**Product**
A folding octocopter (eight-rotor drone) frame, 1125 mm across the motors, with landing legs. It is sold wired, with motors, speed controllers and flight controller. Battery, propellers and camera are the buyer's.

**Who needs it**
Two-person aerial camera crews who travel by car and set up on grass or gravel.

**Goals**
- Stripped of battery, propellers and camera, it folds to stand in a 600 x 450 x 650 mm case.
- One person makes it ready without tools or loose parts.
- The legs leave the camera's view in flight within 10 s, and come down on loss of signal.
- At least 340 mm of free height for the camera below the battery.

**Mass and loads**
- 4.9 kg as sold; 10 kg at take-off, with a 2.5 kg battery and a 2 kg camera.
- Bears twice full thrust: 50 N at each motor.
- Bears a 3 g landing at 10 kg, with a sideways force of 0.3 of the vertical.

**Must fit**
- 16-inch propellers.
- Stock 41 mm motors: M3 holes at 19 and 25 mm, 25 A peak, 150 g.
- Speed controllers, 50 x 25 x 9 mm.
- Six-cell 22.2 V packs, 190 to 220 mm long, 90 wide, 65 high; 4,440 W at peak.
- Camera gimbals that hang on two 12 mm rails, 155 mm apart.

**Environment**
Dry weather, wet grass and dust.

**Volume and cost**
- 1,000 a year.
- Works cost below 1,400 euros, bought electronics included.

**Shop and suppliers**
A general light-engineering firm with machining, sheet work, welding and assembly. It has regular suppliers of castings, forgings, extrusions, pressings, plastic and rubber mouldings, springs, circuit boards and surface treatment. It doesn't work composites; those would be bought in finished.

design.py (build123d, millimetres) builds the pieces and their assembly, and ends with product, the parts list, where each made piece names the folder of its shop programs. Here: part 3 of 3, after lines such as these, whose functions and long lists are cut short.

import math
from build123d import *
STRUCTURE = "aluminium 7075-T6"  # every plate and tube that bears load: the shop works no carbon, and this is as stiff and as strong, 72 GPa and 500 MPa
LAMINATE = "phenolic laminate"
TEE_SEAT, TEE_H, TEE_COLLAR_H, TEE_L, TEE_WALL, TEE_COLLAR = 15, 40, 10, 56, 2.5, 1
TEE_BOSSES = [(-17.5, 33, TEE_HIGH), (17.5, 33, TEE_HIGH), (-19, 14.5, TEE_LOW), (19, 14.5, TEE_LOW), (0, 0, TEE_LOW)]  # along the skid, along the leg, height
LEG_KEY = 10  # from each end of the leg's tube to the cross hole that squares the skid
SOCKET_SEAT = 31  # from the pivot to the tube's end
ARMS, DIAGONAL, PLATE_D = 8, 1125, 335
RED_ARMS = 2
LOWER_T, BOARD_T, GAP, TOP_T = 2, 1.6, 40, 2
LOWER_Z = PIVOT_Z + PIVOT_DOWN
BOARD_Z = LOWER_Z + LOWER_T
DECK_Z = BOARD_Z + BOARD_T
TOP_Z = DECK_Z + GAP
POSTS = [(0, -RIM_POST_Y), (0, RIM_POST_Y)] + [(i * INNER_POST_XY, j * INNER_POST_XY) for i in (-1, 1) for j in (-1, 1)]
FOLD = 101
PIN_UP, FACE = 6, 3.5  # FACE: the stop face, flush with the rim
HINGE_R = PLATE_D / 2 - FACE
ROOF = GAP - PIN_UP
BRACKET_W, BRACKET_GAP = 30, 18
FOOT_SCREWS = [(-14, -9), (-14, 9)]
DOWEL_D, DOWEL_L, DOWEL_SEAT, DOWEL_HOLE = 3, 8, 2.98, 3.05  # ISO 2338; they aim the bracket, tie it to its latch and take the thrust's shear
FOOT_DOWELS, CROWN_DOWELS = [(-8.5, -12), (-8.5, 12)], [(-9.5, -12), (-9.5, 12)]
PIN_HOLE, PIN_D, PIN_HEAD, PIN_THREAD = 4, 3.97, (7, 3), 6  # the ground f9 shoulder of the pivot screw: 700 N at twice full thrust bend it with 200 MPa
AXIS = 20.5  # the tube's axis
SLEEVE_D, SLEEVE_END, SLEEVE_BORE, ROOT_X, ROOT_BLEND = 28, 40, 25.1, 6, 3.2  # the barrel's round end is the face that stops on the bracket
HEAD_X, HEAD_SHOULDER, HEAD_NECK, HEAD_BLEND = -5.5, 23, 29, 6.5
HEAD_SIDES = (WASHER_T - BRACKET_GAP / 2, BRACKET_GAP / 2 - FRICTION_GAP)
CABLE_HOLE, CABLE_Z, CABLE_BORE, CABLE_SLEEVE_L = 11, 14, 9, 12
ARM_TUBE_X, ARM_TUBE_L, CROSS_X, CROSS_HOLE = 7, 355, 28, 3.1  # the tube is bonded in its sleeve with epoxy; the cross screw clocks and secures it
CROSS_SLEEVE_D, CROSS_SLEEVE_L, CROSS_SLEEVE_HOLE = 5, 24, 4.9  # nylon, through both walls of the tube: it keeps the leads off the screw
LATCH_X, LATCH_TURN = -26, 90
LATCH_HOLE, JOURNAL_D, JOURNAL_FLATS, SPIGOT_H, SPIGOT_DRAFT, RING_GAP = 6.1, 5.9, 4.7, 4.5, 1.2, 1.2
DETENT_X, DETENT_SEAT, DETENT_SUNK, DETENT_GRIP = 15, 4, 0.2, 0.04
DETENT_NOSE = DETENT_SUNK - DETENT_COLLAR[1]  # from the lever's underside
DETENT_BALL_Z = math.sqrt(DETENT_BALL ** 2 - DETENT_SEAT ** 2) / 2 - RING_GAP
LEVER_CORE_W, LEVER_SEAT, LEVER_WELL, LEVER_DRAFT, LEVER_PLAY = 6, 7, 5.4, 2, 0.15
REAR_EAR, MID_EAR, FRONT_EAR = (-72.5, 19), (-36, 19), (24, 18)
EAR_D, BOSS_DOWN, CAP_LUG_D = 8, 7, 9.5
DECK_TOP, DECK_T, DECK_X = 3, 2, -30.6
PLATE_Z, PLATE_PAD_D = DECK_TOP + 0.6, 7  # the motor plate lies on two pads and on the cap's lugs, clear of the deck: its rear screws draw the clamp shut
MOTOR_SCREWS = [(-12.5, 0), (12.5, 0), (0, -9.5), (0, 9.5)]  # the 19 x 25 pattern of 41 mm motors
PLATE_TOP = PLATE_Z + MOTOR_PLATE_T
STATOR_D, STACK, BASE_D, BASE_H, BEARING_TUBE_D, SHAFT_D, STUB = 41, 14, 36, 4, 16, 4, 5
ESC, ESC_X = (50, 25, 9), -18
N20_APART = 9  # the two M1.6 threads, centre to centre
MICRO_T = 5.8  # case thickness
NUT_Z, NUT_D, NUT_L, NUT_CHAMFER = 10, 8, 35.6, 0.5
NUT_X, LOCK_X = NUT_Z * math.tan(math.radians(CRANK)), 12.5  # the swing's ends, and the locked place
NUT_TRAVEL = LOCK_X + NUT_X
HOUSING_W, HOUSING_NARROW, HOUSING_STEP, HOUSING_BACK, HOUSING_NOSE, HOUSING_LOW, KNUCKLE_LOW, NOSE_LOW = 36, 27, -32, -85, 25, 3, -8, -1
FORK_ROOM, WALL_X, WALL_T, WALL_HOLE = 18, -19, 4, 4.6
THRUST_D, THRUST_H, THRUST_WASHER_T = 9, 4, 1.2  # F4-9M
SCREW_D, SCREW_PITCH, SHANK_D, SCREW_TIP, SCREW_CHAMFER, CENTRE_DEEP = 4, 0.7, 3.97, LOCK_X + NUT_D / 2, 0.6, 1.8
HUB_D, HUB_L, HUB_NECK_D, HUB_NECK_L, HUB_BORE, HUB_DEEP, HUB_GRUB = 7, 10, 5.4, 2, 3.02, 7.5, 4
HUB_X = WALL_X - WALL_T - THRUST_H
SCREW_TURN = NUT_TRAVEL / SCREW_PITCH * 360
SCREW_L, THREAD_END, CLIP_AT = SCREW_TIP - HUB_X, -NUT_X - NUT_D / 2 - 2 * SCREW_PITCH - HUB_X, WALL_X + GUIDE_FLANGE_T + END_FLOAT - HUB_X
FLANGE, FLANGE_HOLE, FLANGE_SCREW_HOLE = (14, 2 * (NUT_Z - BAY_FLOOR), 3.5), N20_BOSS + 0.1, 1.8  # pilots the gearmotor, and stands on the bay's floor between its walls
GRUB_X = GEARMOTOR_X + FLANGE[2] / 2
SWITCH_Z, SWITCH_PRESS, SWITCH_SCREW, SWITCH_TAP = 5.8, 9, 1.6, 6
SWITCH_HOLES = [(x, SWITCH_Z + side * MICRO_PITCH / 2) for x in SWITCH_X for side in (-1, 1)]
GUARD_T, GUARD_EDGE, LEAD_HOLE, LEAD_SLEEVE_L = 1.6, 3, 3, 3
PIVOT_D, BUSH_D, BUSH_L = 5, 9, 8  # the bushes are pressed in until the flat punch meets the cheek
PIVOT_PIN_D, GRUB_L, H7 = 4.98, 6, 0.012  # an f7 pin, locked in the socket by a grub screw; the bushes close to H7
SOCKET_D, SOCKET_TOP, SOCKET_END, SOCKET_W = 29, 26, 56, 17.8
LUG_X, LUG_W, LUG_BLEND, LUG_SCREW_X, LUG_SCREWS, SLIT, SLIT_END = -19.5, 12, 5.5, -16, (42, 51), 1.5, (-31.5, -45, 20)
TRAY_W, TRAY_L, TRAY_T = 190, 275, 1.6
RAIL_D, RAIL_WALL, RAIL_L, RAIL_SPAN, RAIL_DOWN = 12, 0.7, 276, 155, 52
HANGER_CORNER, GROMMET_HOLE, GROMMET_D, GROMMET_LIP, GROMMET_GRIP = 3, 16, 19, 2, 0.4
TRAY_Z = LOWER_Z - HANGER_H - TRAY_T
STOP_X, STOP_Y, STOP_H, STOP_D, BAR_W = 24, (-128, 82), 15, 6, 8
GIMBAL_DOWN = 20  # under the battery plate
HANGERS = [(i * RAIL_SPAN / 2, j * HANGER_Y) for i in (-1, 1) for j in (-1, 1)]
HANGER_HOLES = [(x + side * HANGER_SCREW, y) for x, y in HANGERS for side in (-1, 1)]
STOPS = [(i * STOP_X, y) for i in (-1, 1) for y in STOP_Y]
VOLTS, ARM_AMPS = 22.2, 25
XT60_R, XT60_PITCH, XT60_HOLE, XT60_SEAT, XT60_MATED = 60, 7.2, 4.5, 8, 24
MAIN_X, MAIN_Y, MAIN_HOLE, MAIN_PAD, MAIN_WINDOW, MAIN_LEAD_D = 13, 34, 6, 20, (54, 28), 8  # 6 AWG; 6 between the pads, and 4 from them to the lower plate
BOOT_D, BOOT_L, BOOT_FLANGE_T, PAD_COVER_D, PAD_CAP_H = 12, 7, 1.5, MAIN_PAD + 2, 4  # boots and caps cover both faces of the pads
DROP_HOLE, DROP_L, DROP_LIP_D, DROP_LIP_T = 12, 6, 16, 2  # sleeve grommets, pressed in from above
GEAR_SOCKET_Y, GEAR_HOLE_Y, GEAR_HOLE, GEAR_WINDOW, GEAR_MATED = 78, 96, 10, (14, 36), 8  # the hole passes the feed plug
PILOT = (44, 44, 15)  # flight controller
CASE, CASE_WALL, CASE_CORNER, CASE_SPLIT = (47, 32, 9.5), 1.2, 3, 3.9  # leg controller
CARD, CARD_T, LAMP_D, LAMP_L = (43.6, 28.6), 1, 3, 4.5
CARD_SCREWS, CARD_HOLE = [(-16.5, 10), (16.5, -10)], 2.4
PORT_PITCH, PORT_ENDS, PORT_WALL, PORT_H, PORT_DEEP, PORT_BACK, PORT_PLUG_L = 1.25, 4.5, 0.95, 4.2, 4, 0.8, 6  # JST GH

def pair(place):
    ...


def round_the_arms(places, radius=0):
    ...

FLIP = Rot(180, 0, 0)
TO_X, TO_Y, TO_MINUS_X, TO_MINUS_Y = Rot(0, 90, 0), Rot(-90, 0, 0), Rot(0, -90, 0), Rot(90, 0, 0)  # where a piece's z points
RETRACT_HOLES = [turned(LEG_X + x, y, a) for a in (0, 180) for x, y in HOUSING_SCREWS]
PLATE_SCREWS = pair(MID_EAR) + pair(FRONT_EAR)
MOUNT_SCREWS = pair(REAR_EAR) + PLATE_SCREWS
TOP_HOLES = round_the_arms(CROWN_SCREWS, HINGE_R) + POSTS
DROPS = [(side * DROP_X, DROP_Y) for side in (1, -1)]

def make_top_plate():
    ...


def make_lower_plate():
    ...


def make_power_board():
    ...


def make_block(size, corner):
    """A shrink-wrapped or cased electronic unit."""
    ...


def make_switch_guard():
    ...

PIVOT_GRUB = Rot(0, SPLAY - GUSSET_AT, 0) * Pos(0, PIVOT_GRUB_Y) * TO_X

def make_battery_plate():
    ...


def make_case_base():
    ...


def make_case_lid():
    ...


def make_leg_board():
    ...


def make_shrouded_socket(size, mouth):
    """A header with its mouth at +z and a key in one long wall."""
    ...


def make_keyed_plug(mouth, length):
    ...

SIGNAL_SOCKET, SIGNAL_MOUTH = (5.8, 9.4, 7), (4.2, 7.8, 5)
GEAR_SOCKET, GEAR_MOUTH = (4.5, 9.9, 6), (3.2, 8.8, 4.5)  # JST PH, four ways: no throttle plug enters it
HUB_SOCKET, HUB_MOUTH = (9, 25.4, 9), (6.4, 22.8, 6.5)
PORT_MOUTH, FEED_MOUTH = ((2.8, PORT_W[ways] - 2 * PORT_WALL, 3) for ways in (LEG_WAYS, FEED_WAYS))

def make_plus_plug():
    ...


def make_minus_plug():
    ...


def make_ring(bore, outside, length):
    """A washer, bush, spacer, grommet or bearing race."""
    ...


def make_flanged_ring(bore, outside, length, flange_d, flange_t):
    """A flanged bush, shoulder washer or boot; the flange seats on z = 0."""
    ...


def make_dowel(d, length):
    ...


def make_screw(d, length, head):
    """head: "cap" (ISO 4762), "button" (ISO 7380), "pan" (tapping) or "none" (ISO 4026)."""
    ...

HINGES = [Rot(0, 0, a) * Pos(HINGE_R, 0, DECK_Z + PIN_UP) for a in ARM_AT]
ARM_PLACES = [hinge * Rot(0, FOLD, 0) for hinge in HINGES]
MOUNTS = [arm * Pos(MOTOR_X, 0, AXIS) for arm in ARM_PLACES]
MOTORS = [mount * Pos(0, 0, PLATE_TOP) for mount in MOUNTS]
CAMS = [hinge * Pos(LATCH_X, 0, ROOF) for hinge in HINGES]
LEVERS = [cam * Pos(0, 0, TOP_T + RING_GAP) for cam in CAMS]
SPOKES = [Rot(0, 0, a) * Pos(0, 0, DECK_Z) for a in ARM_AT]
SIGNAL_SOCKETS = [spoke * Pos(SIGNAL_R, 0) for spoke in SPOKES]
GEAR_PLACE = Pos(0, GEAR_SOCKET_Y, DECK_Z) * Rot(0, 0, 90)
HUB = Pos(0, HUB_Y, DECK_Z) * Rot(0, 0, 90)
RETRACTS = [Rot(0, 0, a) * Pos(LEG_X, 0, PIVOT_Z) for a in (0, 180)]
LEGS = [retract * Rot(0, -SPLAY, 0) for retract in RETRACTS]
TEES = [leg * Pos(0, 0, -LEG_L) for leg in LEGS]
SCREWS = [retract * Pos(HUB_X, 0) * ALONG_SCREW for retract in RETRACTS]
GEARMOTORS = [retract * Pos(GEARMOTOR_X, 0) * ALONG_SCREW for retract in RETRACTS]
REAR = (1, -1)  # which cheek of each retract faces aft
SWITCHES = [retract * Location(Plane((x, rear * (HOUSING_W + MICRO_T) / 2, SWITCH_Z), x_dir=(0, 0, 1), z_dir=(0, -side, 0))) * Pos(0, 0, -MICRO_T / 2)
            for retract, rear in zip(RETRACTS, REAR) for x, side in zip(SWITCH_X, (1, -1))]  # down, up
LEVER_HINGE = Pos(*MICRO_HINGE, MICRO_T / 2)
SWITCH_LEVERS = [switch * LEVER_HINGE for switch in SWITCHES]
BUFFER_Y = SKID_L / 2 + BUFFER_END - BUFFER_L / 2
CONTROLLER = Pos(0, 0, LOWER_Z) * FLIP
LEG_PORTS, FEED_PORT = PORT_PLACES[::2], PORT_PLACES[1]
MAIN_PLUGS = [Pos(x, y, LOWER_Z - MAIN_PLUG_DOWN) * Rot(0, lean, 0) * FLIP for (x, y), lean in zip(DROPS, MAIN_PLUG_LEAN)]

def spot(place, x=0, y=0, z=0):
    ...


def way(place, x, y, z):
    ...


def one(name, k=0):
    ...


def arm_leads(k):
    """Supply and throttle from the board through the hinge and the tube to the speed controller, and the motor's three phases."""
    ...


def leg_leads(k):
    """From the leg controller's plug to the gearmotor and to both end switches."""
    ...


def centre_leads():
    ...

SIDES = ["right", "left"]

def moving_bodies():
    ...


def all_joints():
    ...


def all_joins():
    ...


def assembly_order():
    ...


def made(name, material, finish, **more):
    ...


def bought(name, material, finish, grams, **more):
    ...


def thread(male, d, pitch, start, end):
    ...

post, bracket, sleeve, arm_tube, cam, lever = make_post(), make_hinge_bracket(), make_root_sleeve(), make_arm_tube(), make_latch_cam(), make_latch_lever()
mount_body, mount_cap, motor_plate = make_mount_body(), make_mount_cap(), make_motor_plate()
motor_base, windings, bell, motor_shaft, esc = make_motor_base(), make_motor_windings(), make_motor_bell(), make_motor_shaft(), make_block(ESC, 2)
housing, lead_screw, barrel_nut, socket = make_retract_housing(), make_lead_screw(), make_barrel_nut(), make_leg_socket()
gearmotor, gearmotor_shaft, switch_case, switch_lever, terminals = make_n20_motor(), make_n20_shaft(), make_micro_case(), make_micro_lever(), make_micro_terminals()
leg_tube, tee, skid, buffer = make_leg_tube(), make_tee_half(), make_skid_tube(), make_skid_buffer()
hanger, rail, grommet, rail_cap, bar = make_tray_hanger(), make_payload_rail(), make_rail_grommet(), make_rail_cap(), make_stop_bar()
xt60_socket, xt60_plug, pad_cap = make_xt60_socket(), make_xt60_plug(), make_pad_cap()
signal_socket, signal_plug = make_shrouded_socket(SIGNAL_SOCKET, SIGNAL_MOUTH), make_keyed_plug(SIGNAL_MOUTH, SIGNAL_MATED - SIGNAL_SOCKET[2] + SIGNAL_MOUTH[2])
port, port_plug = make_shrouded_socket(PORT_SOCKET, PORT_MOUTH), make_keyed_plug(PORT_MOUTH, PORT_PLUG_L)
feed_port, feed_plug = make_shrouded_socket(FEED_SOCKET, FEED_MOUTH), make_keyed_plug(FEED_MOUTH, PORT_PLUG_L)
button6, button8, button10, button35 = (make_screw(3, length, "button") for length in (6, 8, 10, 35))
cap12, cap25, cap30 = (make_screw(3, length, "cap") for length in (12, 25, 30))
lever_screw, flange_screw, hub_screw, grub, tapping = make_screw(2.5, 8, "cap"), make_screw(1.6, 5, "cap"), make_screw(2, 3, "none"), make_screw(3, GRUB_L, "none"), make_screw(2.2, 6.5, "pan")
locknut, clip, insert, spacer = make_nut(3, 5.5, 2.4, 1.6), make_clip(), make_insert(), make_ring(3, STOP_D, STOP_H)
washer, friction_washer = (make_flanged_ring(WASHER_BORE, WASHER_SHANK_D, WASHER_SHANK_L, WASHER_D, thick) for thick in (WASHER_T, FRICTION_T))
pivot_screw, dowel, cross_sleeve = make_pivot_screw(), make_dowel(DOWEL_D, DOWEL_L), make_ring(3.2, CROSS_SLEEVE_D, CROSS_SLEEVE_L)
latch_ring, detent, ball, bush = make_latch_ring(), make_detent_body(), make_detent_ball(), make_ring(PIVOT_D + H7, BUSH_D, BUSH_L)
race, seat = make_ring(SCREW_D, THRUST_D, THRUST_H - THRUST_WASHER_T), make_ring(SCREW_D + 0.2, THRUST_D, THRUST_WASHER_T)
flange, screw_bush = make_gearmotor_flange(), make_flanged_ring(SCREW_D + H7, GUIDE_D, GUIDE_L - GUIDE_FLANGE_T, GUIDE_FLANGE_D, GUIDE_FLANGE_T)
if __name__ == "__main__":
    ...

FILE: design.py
    hinge_grommet = make_ring(CABLE_BORE, CABLE_HOLE + GROMMET_GRIP, CABLE_SLEEVE_L)
    leg_pivot, guard, switch_screw = make_dowel(PIVOT_PIN_D, HOUSING_W), make_switch_guard(), make_screw(SWITCH_SCREW, 12, "cap")
    lead_sleeve, boot = make_ring(2, LEAD_HOLE + GROMMET_GRIP, LEAD_SLEEVE_L), make_flanged_ring(MAIN_LEAD_D, BOOT_D, BOOT_L - BOOT_FLANGE_T, PAD_COVER_D, BOOT_FLANGE_T)
    drop_grommet = make_flanged_ring(MAIN_LEAD_D, DROP_HOLE + GROMMET_GRIP, DROP_L, DROP_LIP_D, DROP_LIP_T)
    skids = [Pos(place.position) for place in TEES]
    rails = [Pos(side * RAIL_SPAN / 2, 0, LOWER_Z - RAIL_DOWN) for side in (-1, 1)]
    assembly = Compound(children=[
        Pos(0, 0, LOWER_Z) * make_lower_plate(),  # Lower plate-1
        Pos(0, 0, BOARD_Z) * make_power_board(),  # Power board-1
        Pos(0, 0, TOP_Z) * make_top_plate(),  # Top plate-1
        *[Pos(x, y, DECK_Z) * post for x, y in POSTS],  # Post
        *[Pos(x, y, LOWER_Z) * FLIP * button10 for x, y in POSTS],  # Lower post screw
        *[Pos(x, y, TOP_Z + TOP_T) * button8 for x, y in TOP_HOLES],  # Top screw
        *[hinge * bracket for hinge in HINGES],  # Hinge bracket
        *[hinge * Pos(x, y, z) * dowel for hinge in HINGES for places, z in ((FOOT_DOWELS, -PIN_UP - BOARD_T - LOWER_T), (CROWN_DOWELS, ROOF + TOP_T - DOWEL_L)) for x, y in places],  # Bracket dowel
        *[Pos(x, y, LOWER_Z) * FLIP * button10 for x, y in round_the_arms(FOOT_SCREWS, HINGE_R)],  # Foot screw
        *[hinge * Pos(0, -BRACKET_W / 2) * TO_MINUS_Y * pivot_screw for hinge in HINGES],  # Pivot screw
        *[hinge * Pos(0, BRACKET_W / 2) * TO_Y * locknut for hinge in HINGES],  # Pivot nut
        *[arm * Pos(0, HEAD_SIDES[0]) * TO_MINUS_Y * washer for arm in ARM_PLACES],  # Pivot washer
        *[arm * Pos(0, HEAD_SIDES[1]) * TO_Y * friction_washer for arm in ARM_PLACES],  # Friction washer
        *[place * cam for place in CAMS],  # Latch cam
        *[place * Pos(0, 0, TOP_T + RING_GAP / 2) * latch_ring for place in CAMS],  # Latch ring
        *[place * lever for place in LEVERS],  # Latch lever
        *[place * Pos(0, 0, LEVER_SEAT) * lever_screw for place in LEVERS],  # Lever screw
        *[place * Pos(DETENT_X, 0, DETENT_NOSE) * detent for place in LEVERS],  # Detent body
        *[place * Pos(DETENT_X, 0, DETENT_BALL_Z) * ball for place in LEVERS],  # Detent ball

        *[arm * sleeve for arm in ARM_PLACES],  # Root sleeve
        *[arm * Pos(HEAD_X, 0, CABLE_Z) * TO_X * hinge_grommet for arm in ARM_PLACES],  # Hinge grommet
        *[arm * Pos(ARM_TUBE_X, 0, AXIS) * arm_tube for arm in ARM_PLACES],  # Arm tube
        *[arm * Pos(CROSS_X, 0, AXIS - CROSS_SLEEVE_L / 2) * cross_sleeve for arm in ARM_PLACES],  # Cross sleeve
        *[arm * Pos(CROSS_X, 0, AXIS + SLEEVE_D / 2) * button35 for arm in ARM_PLACES],  # Cross screw
        *[arm * Pos(CROSS_X, 0, AXIS - SLEEVE_D / 2) * FLIP * locknut for arm in ARM_PLACES],  # Cross nut
        *[mount * mount_body for mount in MOUNTS[:RED_ARMS]],  # Red mount body
        *[mount * mount_cap for mount in MOUNTS[:RED_ARMS]],  # Red mount cap
        *[mount * mount_body for mount in MOUNTS[RED_ARMS:]],  # Mount body
        *[mount * mount_cap for mount in MOUNTS[RED_ARMS:]],  # Mount cap
        *[mount * Pos(x, y, -BOSS_DOWN) * FLIP * insert for mount in MOUNTS for x, y in MOUNT_SCREWS],  # Insert
        *[mount * Pos(x, y, PLATE_TOP) * cap12 for mount in MOUNTS for x, y in pair(REAR_EAR)],  # Clamp screw
        *[mount * Pos(x, y, PLATE_TOP) * cap12 for mount in MOUNTS for x, y in PLATE_SCREWS],  # Plate screw
        *[mount * Pos(0, 0, PLATE_Z) * motor_plate for mount in MOUNTS],  # Motor plate
        *[mount * Pos(x, y, PLATE_Z) * FLIP * button6 for mount in MOUNTS for x, y in MOTOR_SCREWS],  # Motor screw
        *[motor * motor_base for motor in MOTORS],  # Motor base
        *[motor * windings for motor in MOTORS],  # Motor windings
        *[motor * Rot(0, 0, 15) * bell for motor in MOTORS],  # Motor bell
        *[motor * motor_shaft for motor in MOTORS],  # Motor shaft
        *[mount * Pos(ESC_X + ESC[0] / 2, 0, DECK_TOP - DECK_T - ESC[2]) * esc for mount in MOUNTS],  # Speed controller
        *[retract * housing for retract in RETRACTS],  # Retract housing
        *[Pos(x, y, DECK_Z) * button10 for x, y in RETRACT_HOLES],  # Retract screw
        *[retract * Pos(0, y) * TO_Y * bush for retract in RETRACTS for y in (-HOUSING_W / 2, HOUSING_W / 2 - BUSH_L)],  # Pivot bush
        *[place * gearmotor for place in GEARMOTORS],  # Gearmotor
        *[place * gearmotor_shaft for place in GEARMOTORS],  # Gearmotor shaft
        *[place * flange for place in GEARMOTORS],  # Gearmotor flange
        *[place * Pos(side * N20_APART / 2, 0, FLANGE[2]) * flange_screw for place in GEARMOTORS for side in (-1, 1)],  # Flange screw
        *[retract * Pos(GRUB_X, FLANGE[0] / 2 + GRUB_L, NUT_Z) * TO_Y * grub for retract in RETRACTS],  # Flange grub screw
        *[place * lead_screw for place in SCREWS],  # Lead screw
        *[place * Pos(0, 1 + 3, HUB_GRUB - HUB_L) * TO_Y * hub_screw for place in SCREWS],  # Hub screw
        *[place * race for place in SCREWS],  # Thrust bearing race
        *[place * Pos(0, 0, THRUST_H - THRUST_WASHER_T) * seat for place in SCREWS],  # Thrust bearing seat
        *[place * Pos(0, 0, WALL_X - HUB_X) * screw_bush for place in SCREWS],  # Screw bush
        *[place * Pos(0, 0, CLIP_AT) * Rot(0, 0, 180) * clip for place in SCREWS],  # Screw clip
        *[retract * Pos(LOCK_X, 0, NUT_Z) * TO_Y * barrel_nut for retract in RETRACTS],  # Barrel nut
        *[place * switch_case for place in SWITCHES],  # Switch case
        *[place * terminals for place in SWITCHES],  # Switch terminals
        *[place * Rot(0, 0, -SWITCH_PRESS * (k % 2 == 0)) * LEVER_HINGE.inverse() * switch_lever for k, place in enumerate(SWITCH_LEVERS)],  # Switch lever
        *[retract * Pos(0, rear * (HOUSING_W / 2 + MICRO_T + GUARD_T / 2) + GUARD_T / 2) * TO_MINUS_Y * guard for retract, rear in zip(RETRACTS, REAR)],  # Switch guard
        *[retract * Pos(x, rear * (HOUSING_W / 2 + MICRO_T + GUARD_T), z) * Rot(-90 * rear, 0, 0) * switch_screw for retract, rear in zip(RETRACTS, REAR) for x, z in SWITCH_HOLES],  # Switch screw
        *[retract * Pos(HOUSING_BACK, 0, NUT_Z) * TO_X * lead_sleeve for retract in RETRACTS],  # Lead grommet
        *[leg * socket for leg in LEGS],  # Leg socket
        *[leg * Pos(0, -HOUSING_W / 2) * TO_Y * leg_pivot for leg in LEGS],  # Leg pivot
        *[leg * PIVOT_GRUB * Pos(0, 0, PIVOT_PIN_D / 2 + GRUB_L) * grub for leg in LEGS],  # Pivot grub screw
        *[leg * Pos(LUG_SCREW_X, -LUG_W / 2, -z) * TO_MINUS_Y * cap12 for leg in LEGS for z in LUG_SCREWS],  # Socket screw
        *[leg * Pos(0, -SOCKET_D / 2, -SOCKET_SEAT - LEG_KEY) * TO_MINUS_Y * button35 for leg in LEGS],  # Leg cross screw
        *[leg * Pos(0, SOCKET_D / 2, -SOCKET_SEAT - LEG_KEY) * TO_Y * locknut for leg in LEGS],  # Leg cross nut
        *[place * Pos(0, 0, TEE_SEAT) * leg_tube for place in TEES],  # Leg tube
        *[place * Rot(0, 0, a) * tee for place in TEES for a in (0, 180)],  # Tee half
        *[place * Pos(high, y, z) * TO_X * cap30 for place in TEES for y, z, high in TEE_BOSSES[:2]],  # Upper tee screw
        *[place * Pos(high, y, z) * TO_X * cap25 for place in TEES for y, z, high in TEE_BOSSES[2:]],  # Lower tee screw
        *[place * Pos(-high, y, z) * TO_MINUS_X * locknut for place in TEES for y, z, high in TEE_BOSSES],  # Tee nut
        *[place * skid for place in TEES],  # Skid tube
        *[place * Pos(0, -BUFFER_Y) * TO_MINUS_Y * buffer for place in skids],  # Front buffer
        *[place * Pos(0, BUFFER_Y) * TO_Y * buffer for place in skids],  # Rear buffer
        *[Pos(x, y, LOWER_Z) * hanger for x, y in HANGERS],  # Tray hanger
        *[Pos(x, y, DECK_Z) * button10 for x, y in HANGER_HOLES],  # Hanger screw
        Pos(0, 0, TRAY_Z) * make_battery_plate(),  # Battery plate-1
        *[Pos(x, y, TRAY_Z) * FLIP * button8 for x, y in HANGER_HOLES],  # Tray screw
        *[Pos(x, y, TRAY_Z + TRAY_T) * spacer for x, y in STOPS],  # Stop post
        *[Pos(0, y, TRAY_Z + TRAY_T + STOP_H) * bar for y in STOP_Y],  # Stop bar
        *[Pos(x, y, TRAY_Z) * FLIP * button6 for x, y in STOPS],  # Stop screw
        *[Pos(x, y, TRAY_Z + 2 * TRAY_T + STOP_H) * button6 for x, y in STOPS],  # Stop screw
        *[Pos(x, y, LOWER_Z - RAIL_DOWN) * TO_Y * grommet for x, y in HANGERS],  # Rail grommet
        *[place * Pos(0, -RAIL_L / 2) * TO_Y * rail for place in rails],  # Payload rail
        *[place * Pos(0, side * RAIL_L / 2) * Rot(-90 * side, 0, 0) * rail_cap for place in rails for side in (-1, 1)],  # Rail cap
        *[spoke * Pos(XT60_R, 0) * xt60_socket for spoke in SPOKES],  # Power socket
        *[spoke * Pos(XT60_R, 0, XT60_SEAT) * xt60_plug for spoke in SPOKES],  # Power plug
        *[place * signal_socket for place in SIGNAL_SOCKETS],  # Signal socket
        *[place * Pos(0, 0, SIGNAL_SOCKET[2] - SIGNAL_MOUTH[2]) * signal_plug for place in SIGNAL_SOCKETS],  # Signal plug
        GEAR_PLACE * make_shrouded_socket(GEAR_SOCKET, GEAR_MOUTH),  # Gear socket-1
        GEAR_PLACE * Pos(0, 0, GEAR_SOCKET[2] - GEAR_MOUTH[2]) * make_keyed_plug(GEAR_MOUTH, GEAR_MATED - GEAR_SOCKET[2] + GEAR_MOUTH[2]),  # Gear plug-1
        HUB * make_shrouded_socket(HUB_SOCKET, HUB_MOUTH),  # Hub header-1
        HUB * Pos(0, 0, HUB_SOCKET[2] - HUB_MOUTH[2]) * make_keyed_plug(HUB_MOUTH, 11.5),  # Hub plug-1
        *[Pos(side * MAIN_X, MAIN_Y, DECK_Z + BOOT_FLANGE_T) * FLIP * boot for side in (1, -1)],  # Lead boot
        *[Pos(side * MAIN_X, MAIN_Y, BOARD_Z) * FLIP * pad_cap for side in (1, -1)],  # Pad cap
        *[Pos(x, y, DECK_Z) * drop_grommet for x, y in DROPS],  # Drop grommet
        MAIN_PLUGS[0] * make_plus_plug(),  # Plus plug-1
        MAIN_PLUGS[1] * make_minus_plug(),  # Minus plug-1
        Pos(0, 0, DECK_Z) * make_block(PILOT, 3),  # Flight controller-1
        CONTROLLER * make_case_base(),  # Case base-1
        CONTROLLER * make_case_lid(),  # Case lid-1
        CONTROLLER * Pos(0, 0, CASE[2] - LAMP_L) * make_dowel(LAMP_D - 0.1, LAMP_L),  # Light pipe-1
        CONTROLLER * Pos(0, 0, CASE_SPLIT - CARD_T) * make_leg_board(),  # Leg board-1
        *[CONTROLLER * Pos(x, y, 1.9) * FLIP * tapping for x, y in CARD_SCREWS],  # Case screw
        *[place * port for place in LEG_PORTS],  # Leg port
        *[place * Pos(0, 0, PORT_DEEP - PORT_MOUTH[2]) * port_plug for place in LEG_PORTS],  # Leg plug
        FEED_PORT * feed_port,  # Feed port-1
        FEED_PORT * Pos(0, 0, PORT_DEEP - FEED_MOUTH[2]) * feed_plug,  # Feed plug-1
    ])

    GRAPHITE, ANODISED, NYLON, ALLOY = "#23282a", "black anodised", "PA6-GF30", "aluminium 6061-T6"
    MOTOR = "brushless outrunner motor 4114, 320 KV, 22.2 V 25 A, shaft 4"
    GEARMOTOR = "high-power micro gear motor 12 x 10, 150:1, 12 V, 220 rpm, 0.038 N m at 0.2 A, stall 0.18 N m at 0.75 A"
    THRUST = "miniature thrust ball bearing F4-9M, 4 x 9 x 4"
    SWITCH = "subminiature microswitch with lever, 13 x 6, 3 A, PCB"
    DETENT = "ball plunger 6 x 7, smooth with collar, ball 5, stainless, 5.5 to 11.5 N"
    black_screws = {"Lower post screw": "ISO7380 M3x10", "Foot screw": "ISO7380 M3x10", "Retract screw": "ISO7380 M3x10", "Hanger screw": "ISO7380 M3x10", "Tray screw": "ISO7380 M3x8",
                    "Stop screw": "ISO7380 M3x6", "Motor screw": "ISO7380 M3x6", "Cross screw": "ISO7380 M3x35", "Plate screw": "ISO4762 M3x12",
                    "Socket screw": "ISO4762 M3x12", "Upper tee screw": "ISO4762 M3x30", "Lower tee screw": "ISO4762 M3x25", "Lever screw": "ISO4762 M2.5x8", "Flange screw": "ISO4762 M1.6x5",
                    "Hub screw": "ISO4026 M2x3", "Flange grub screw": "ISO4026 M3x6", "Pivot grub screw": "ISO4026 M3x6",
                    "Case screw": "TAPPING 2.2x6.5", "Cross nut": "ISO10511 M3", "Tee nut": "ISO10511 M3", "Clamp screw": "ISO4762 M3x12", "Switch screw": "ISO4762 M1.6x12",
                    "Leg cross screw": "ISO7380 M3x35", "Leg cross nut": "ISO10511 M3"}
    standard = {"Top screw": "ISO7380 M3x8", "Pivot nut": "ISO10511 M3", "Bracket dowel": "ISO2338 3x8", "Insert": "INSERT M3x4", "Screw clip": "DIN6799 3.2", "Latch ring": "ORING 6x1.5"}
    product = {
        "name": "Folding octocopter frame, 1125 mm",
        "yearly": 1000,
        "pieces": {
            **{name: made(name, STRUCTURE, f"{GRAPHITE} anodised") for name in ("Top plate", "Lower plate", "Motor plate", "Battery plate", "Arm tube", "Leg tube", "Skid tube", "Payload rail")},
            **{name: made(name, LAMINATE, f"{GRAPHITE} plastic") for name in ("Stop bar", "Switch guard")},
            **{name: made(name, ALLOY, ANODISED) for name in ("Post", "Hinge bracket", "Root sleeve", "Retract housing", "Leg socket", "Tray hanger")},
            "Gearmotor flange": made("Gearmotor flange", ALLOY, "aluminium"),
            **{name: made(name, NYLON, "black plastic") for name in ("Mount body", "Mount cap", "Tee half")},
            "Red mount body": made("Mount body", NYLON, "#d5352b plastic"),
            "Red mount cap": made("Mount cap", NYLON, "#d5352b plastic"),
            "Latch lever": made("Latch lever", NYLON, "#d5352b plastic"),
            "Latch cam": made("Latch cam", "zinc", "black paint"),
            "Front buffer": made("Skid buffer", "rubber EPDM", "black rubber"),
            "Rear buffer": made("Skid buffer", "rubber EPDM", "red rubber"),
            "Lead screw": made("Lead screw", "stainless steel 303", "stainless steel", threads=[thread(True, SCREW_D, SCREW_PITCH, (0, 0, THREAD_END), (0, 0, SCREW_L))]),
            "Barrel nut": made("Barrel nut", "brass C360", "brass", threads=[thread(False, SCREW_D, SCREW_PITCH, (-NUT_D / 2, 0, 0), (NUT_D / 2, 0, 0))]),
            "Power board": made("Power board", "FR4", "black plastic"),
            "Leg board": made("Leg board", "FR4", "green plastic"),
            "Case base": made("Case base", "ABS", "black plastic"),
            "Case lid": made("Case lid", "ABS", "black plastic"),
            **{name: {"bought": size, "finish": "blackened steel"} for name, size in black_screws.items()},
            **{name: {"bought": size} for name, size in standard.items()},
            "Pivot screw": bought("shoulder screw 4 x 30, M3, 12.9", "alloy steel 12.9", "zinc steel", 4, threads=[thread(True, 3, 0.5, (0, 0, -BRACKET_W), (0, 0, -BRACKET_W - PIN_THREAD))]),
            "Pivot washer": bought("nylon shoulder washer for 4, flange 10 x 0.5, shank 5.5 x 1.2", "PA6", "white plastic", 0.05),
            "Cross sleeve": bought("round spacer M3 x 24, bore 3.2, outside 5, nylon", "PA6", "white plastic", 0.32),
            "Detent body": bought(DETENT, "stainless steel 303", "stainless steel", 0.6),
            "Detent ball": bought(DETENT, "hardened stainless steel", "stainless steel", 0.5),
            "Motor base": bought(MOTOR, "aluminium 7075", ANODISED, 20, threads=[thread(False, 3, 0.5, (x, y, 0), (x, y, BASE_H)) for x, y in MOTOR_SCREWS]),
            "Motor windings": bought(MOTOR, "copper on silicon steel", "copper", 75),
            "Motor bell": bought(MOTOR, "aluminium and steel", ANODISED, 52),
            "Motor shaft": bought(MOTOR, "steel", "steel", 3),
            "Speed controller": bought("brushless speed controller 40 A, 6S 22.2 V, opto", "plastic", "black plastic", 26),
            "Flight controller": bought("flight controller with gyroscopes, barometer, receiver and 6S regulator, 22.2 V 3 W", "plastic", "black plastic", 40),
            "Gearmotor": bought(GEARMOTOR, "steel", "zinc steel", 8.5, threads=[thread(False, 1.6, 0.35, (x, 0, 0), (x, 0, -1.5)) for x in (-N20_APART / 2, N20_APART / 2)]),
            "Gearmotor shaft": bought(GEARMOTOR, "steel", "steel", 1.5),
            "Switch case": bought(SWITCH, "pbt", "black plastic", 0.45),
            "Switch terminals": bought(SWITCH, "brass", "silver-plated", 0.066),
            "Switch lever": bought(SWITCH, "stainless steel 301", "stainless steel", 0.1),
            "Thrust bearing race": bought(THRUST, "bearing steel 100Cr6", "steel", 0.9),
            "Thrust bearing seat": bought(THRUST, "bearing steel 100Cr6", "steel", 0.4),
            "Screw bush": bought("flanged sintered bush 4 x 8 x 4, flange 12 x 2", "sintered bronze", "bronze", 1.8),
            "Leg pivot": bought("ground pin 5 f7 x 36", "stainless steel 420", "stainless steel", 5.4),
            "Friction washer": bought("polyurethane shoulder washer for 4, flange 10 x 1.5, shank 5.5 x 1.2, 90 Shore A", "polyurethane rubber", "black rubber", 0.13),
            "Hinge grommet": bought("rubber sleeve grommet 9 x 11 x 12", "rubber", "black rubber", 0.5),
            "Pivot bush": bought("sintered bronze bush 5 x 9 x 8", "sintered bronze", "bronze", 2.4),
            "Stop post": bought("aluminium round spacer M3 x 15, threaded, outside 6", "aluminium", "#d9722b anodised", 0.91, threads=[thread(False, 3, 0.5, (0, 0, 0), (0, 0, STOP_H))]),
            "Rail grommet": bought("rubber rail bush 12 x 16 x 6, flanges 19", "rubber", "black rubber", 1.4, flexible=True),
            "Lead grommet": bought("rubber sleeve grommet 2 x 3 x 3", "rubber", "black rubber", 0.02),
            "Lead boot": bought("rubber strain-relief grommet for 8 cable, flange 22", "rubber", "black rubber", 1),
            "Drop grommet": bought("rubber sleeve grommet 8 x 12 x 6, flange 16", "rubber", "black rubber", 0.9),
            "Pad cap": bought("rubber cap 22 x 4", "rubber", "black rubber", 1.3),
            "Light pipe": bought("light pipe 2.9 x 4.5", "PC", "clear", 0.04),
            "Rail cap": bought("soft cap over tube dia. 12", "rubber", "black rubber", 1.2),
            "Power socket": bought("XT60 socket, upright, 60 A", "nylon and brass", "yellow plastic", 3.5),
            "Power plug": bought("XT60 plug, 60 A", "nylon and brass", "yellow plastic", 3.5),
            "Signal socket": bought("keyed header, 3 pins at 2.54", "nylon and brass", "black plastic", 0.4),
            "Signal plug": bought("keyed plug, 3 pins at 2.54", "nylon and brass", "black plastic", 0.5),
            "Gear socket": bought("JST PH socket, 4 pins at 2, upright", "nylon and brass", "white plastic", 0.3),
            "Gear plug": bought("JST PH plug, 4 pins at 2", "nylon and brass", "white plastic", 0.3),
            "Hub header": bought("box header, 2 x 7 pins at 2.54", "pbt and brass", "#d5352b plastic", 1.6),
            "Hub plug": bought("box header plug, 2 x 7 pins at 2.54", "pbt and brass", "#d5352b plastic", 1.8),
            "Leg port": bought("JST GH socket, 5 pins, side entry", "nylon and brass", "white plastic", 0.2),
            "Leg plug": bought("JST GH plug, 5 pins", "nylon and brass", "white plastic", 0.2),
            "Feed port": bought("JST GH socket, 6 pins, side entry", "nylon and brass", "white plastic", 0.24),
            "Feed plug": bought("JST GH plug, 6 pins", "nylon and brass", "white plastic", 0.24),
            "Plus plug": bought("8 mm bullet battery plug, housed, female, anti-spark, 250 A", "nylon and brass", "#8c1c2b plastic", 11),
            "Minus plug": bought("8 mm bullet battery plug, housed, male, 250 A", "nylon and brass", "black plastic", 11),
        },
        "bodies": moving_bodies(),
        "joins": all_joins(),
        "joints": all_joints(),
        "stops": [*[{"joint": f"fold {k + 1}", "at": at, "between": [one("Root sleeve", k), one("Hinge bracket", k)]} for k in range(ARMS) for at in (0, FOLD)],
                  *[{"joint": f"latch {k + 1}", "at": at, "between": [one("Latch cam", k), "Top plate-1"]} for k in range(ARMS) for at in (0, LATCH_TURN)],
                  *[{"joint": f"{side} nut", "at": at, "between": [one("Barrel nut", k), one("Retract housing", k)]} for k, side in enumerate(SIDES) for at in (0, NUT_TRAVEL)],
                  *[{"joint": f"{side} leg", "at": 0, "between": [one("Leg socket", k), one("Retract housing", k)]} for k, side in enumerate(SIDES)]],
        "couples": [{"follows": f"{side} nut", "drive": f"{side} screw", "ratio": SCREW_PITCH / 360, "between": [one("Barrel nut", k), one("Lead screw", k)]} for k, side in enumerate(SIDES)],
        "followers": [*[{"joint": f"{side} leg", "between": [one("Leg socket", k), one("Barrel nut", k)], "pushed": True} for k, side in enumerate(SIDES)],
                      *[{"joint": f"{side} {end} switch", "between": [one("Switch lever", 2 * k + i), one("Barrel nut", k)], "toward": 1} for k, side in enumerate(SIDES) for i, end in enumerate(("down", "up"))],
                      *[{"joint": f"detent {k + 1}", "between": [one("Detent ball", k), "Top plate-1"], "toward": -1} for k in range(ARMS)]],
        # A leg: 0.038 N m on the greased M4 screw pulls the nut with 86 N, 10 from the pivot (the leg's weight asks 56 at most); the bridge's 0.5 A limit sets the peak.
        # 7 turns draw the lock, 22 more swing the leg in 6 s, and the screw holds it up.
        "drives": [*[{"joint": f"rotor {k + 1}", "by": [one("Motor base", k), one("Motor bell", k)], "rated": 0.45, "peak": 0.75, "speed": 7100 * 6} for k in range(ARMS)],
                   *[{"joint": f"{side} screw", "by": [one("Gearmotor", k), one("Gearmotor shaft", k)], "rated": 0.038, "peak": 0.11, "speed": 220 * 6} for k, side in enumerate(SIDES)]],
        "tools": [{"on": "Payload rail-1", "at": [0, 0, TRAY_Z - GIMBAL_DOWN], "payload_kg": 2}, {"on": "Battery plate-1", "at": [0, sum(STOP_Y) / 2, TRAY_Z + TRAY_T], "payload_kg": 2.5}],
        "balances": True,
        "carries": [{"on": ["Battery plate-1"], "newtons": 25}, {"on": ["Payload rail-1", "Payload rail-2"], "newtons": 20}],
        # Supply rails
        #   22.2 V, 68 A in hover and 200 A with all eight motors at their peak: six-cell battery > 250 A bullet plugs (the isolator) > 6 AWG leads > the power board's planes.
        #   22.2 V, 25 A an arm: XT60 socket > 14 AWG leads through the hinge and the tube > 40 A speed controller > three phase leads > motor (sensorless, no brake).
        #   22.2 V, 0.2 A: hub header > loom > flight controller, which makes its own 5 V for its sensors and receiver.
        #   22.2 V, 0.5 A: four-pin gear socket > six-pin feed plug > leg controller; its regulator gives 3.3 V, its two bridges pulse the 12 V gearmotors (0.2 A, limited to 0.5).
        # Signals
        #   Eight throttles and the gear channel: flight controller > loom > hub header > tracks > signal and gear sockets > speed controllers and leg controller.
        #   Each retract's down and up switch > leg plug > an input of the leg controller. Disarming stops the rotors; loss of signal lowers the legs.
        # The main and arm leads have no fuse, as on any multicopter; the two thin feeds have 2 A each. Battery, propellers, aerials and satellite mast are the buyer's.
        # The solder joints under the power board are sealed with silicone
        # Each arm's leads have 30 of slack behind the hinge and get their plugs after threading; its phase leads part at bullet plugs in the mount
        "cables": [*[cable for k in range(ARMS) for cable in arm_leads(k)], *leg_leads(0), *leg_leads(1), *centre_leads()],
        "order": assembly_order(),
        "show": [{"move": {f"latch {k + 1}": LATCH_TURN for k in range(ARMS)}, "seconds": 0.6},
                 {"move": {f"fold {k + 1}": FOLD for k in range(ARMS)}, "seconds": 1.6},
                 {"move": {f"latch {k + 1}": 0 for k in range(ARMS)}, "seconds": 0.6},
                 {"move": {f"rotor {k + 1}": 720 * (-1) ** k for k in range(ARMS)}, "seconds": 1, "steady": True},
                 {"move": {**{f"rotor {k + 1}": 2160 * (-1) ** k for k in range(ARMS)}, **{f"{side} screw": SCREW_TURN for side in SIDES}}, "seconds": 2, "steady": True}],
        "spec": {"grams": 3420 + ARMS * (150 + 26) + 40,
                 "volts": VOLTS, "watts": round(ARMS * ARM_AMPS * VOLTS),  # all motors at their peak; a hover takes 1500
                 "loads": [{"on": "Motor plate-1", "newtons": 50, "way": way(MOTORS[0], 0, 0, 1), "at": spot(MOTORS[0])},  # twice full thrust: the arm tube bends 2 mm with 50 MPa
                           {"joint": "right leg", "newton_metres": 36}]},  # a 3 g landing with sideways drift: 100 MPa in the leg tube
    }
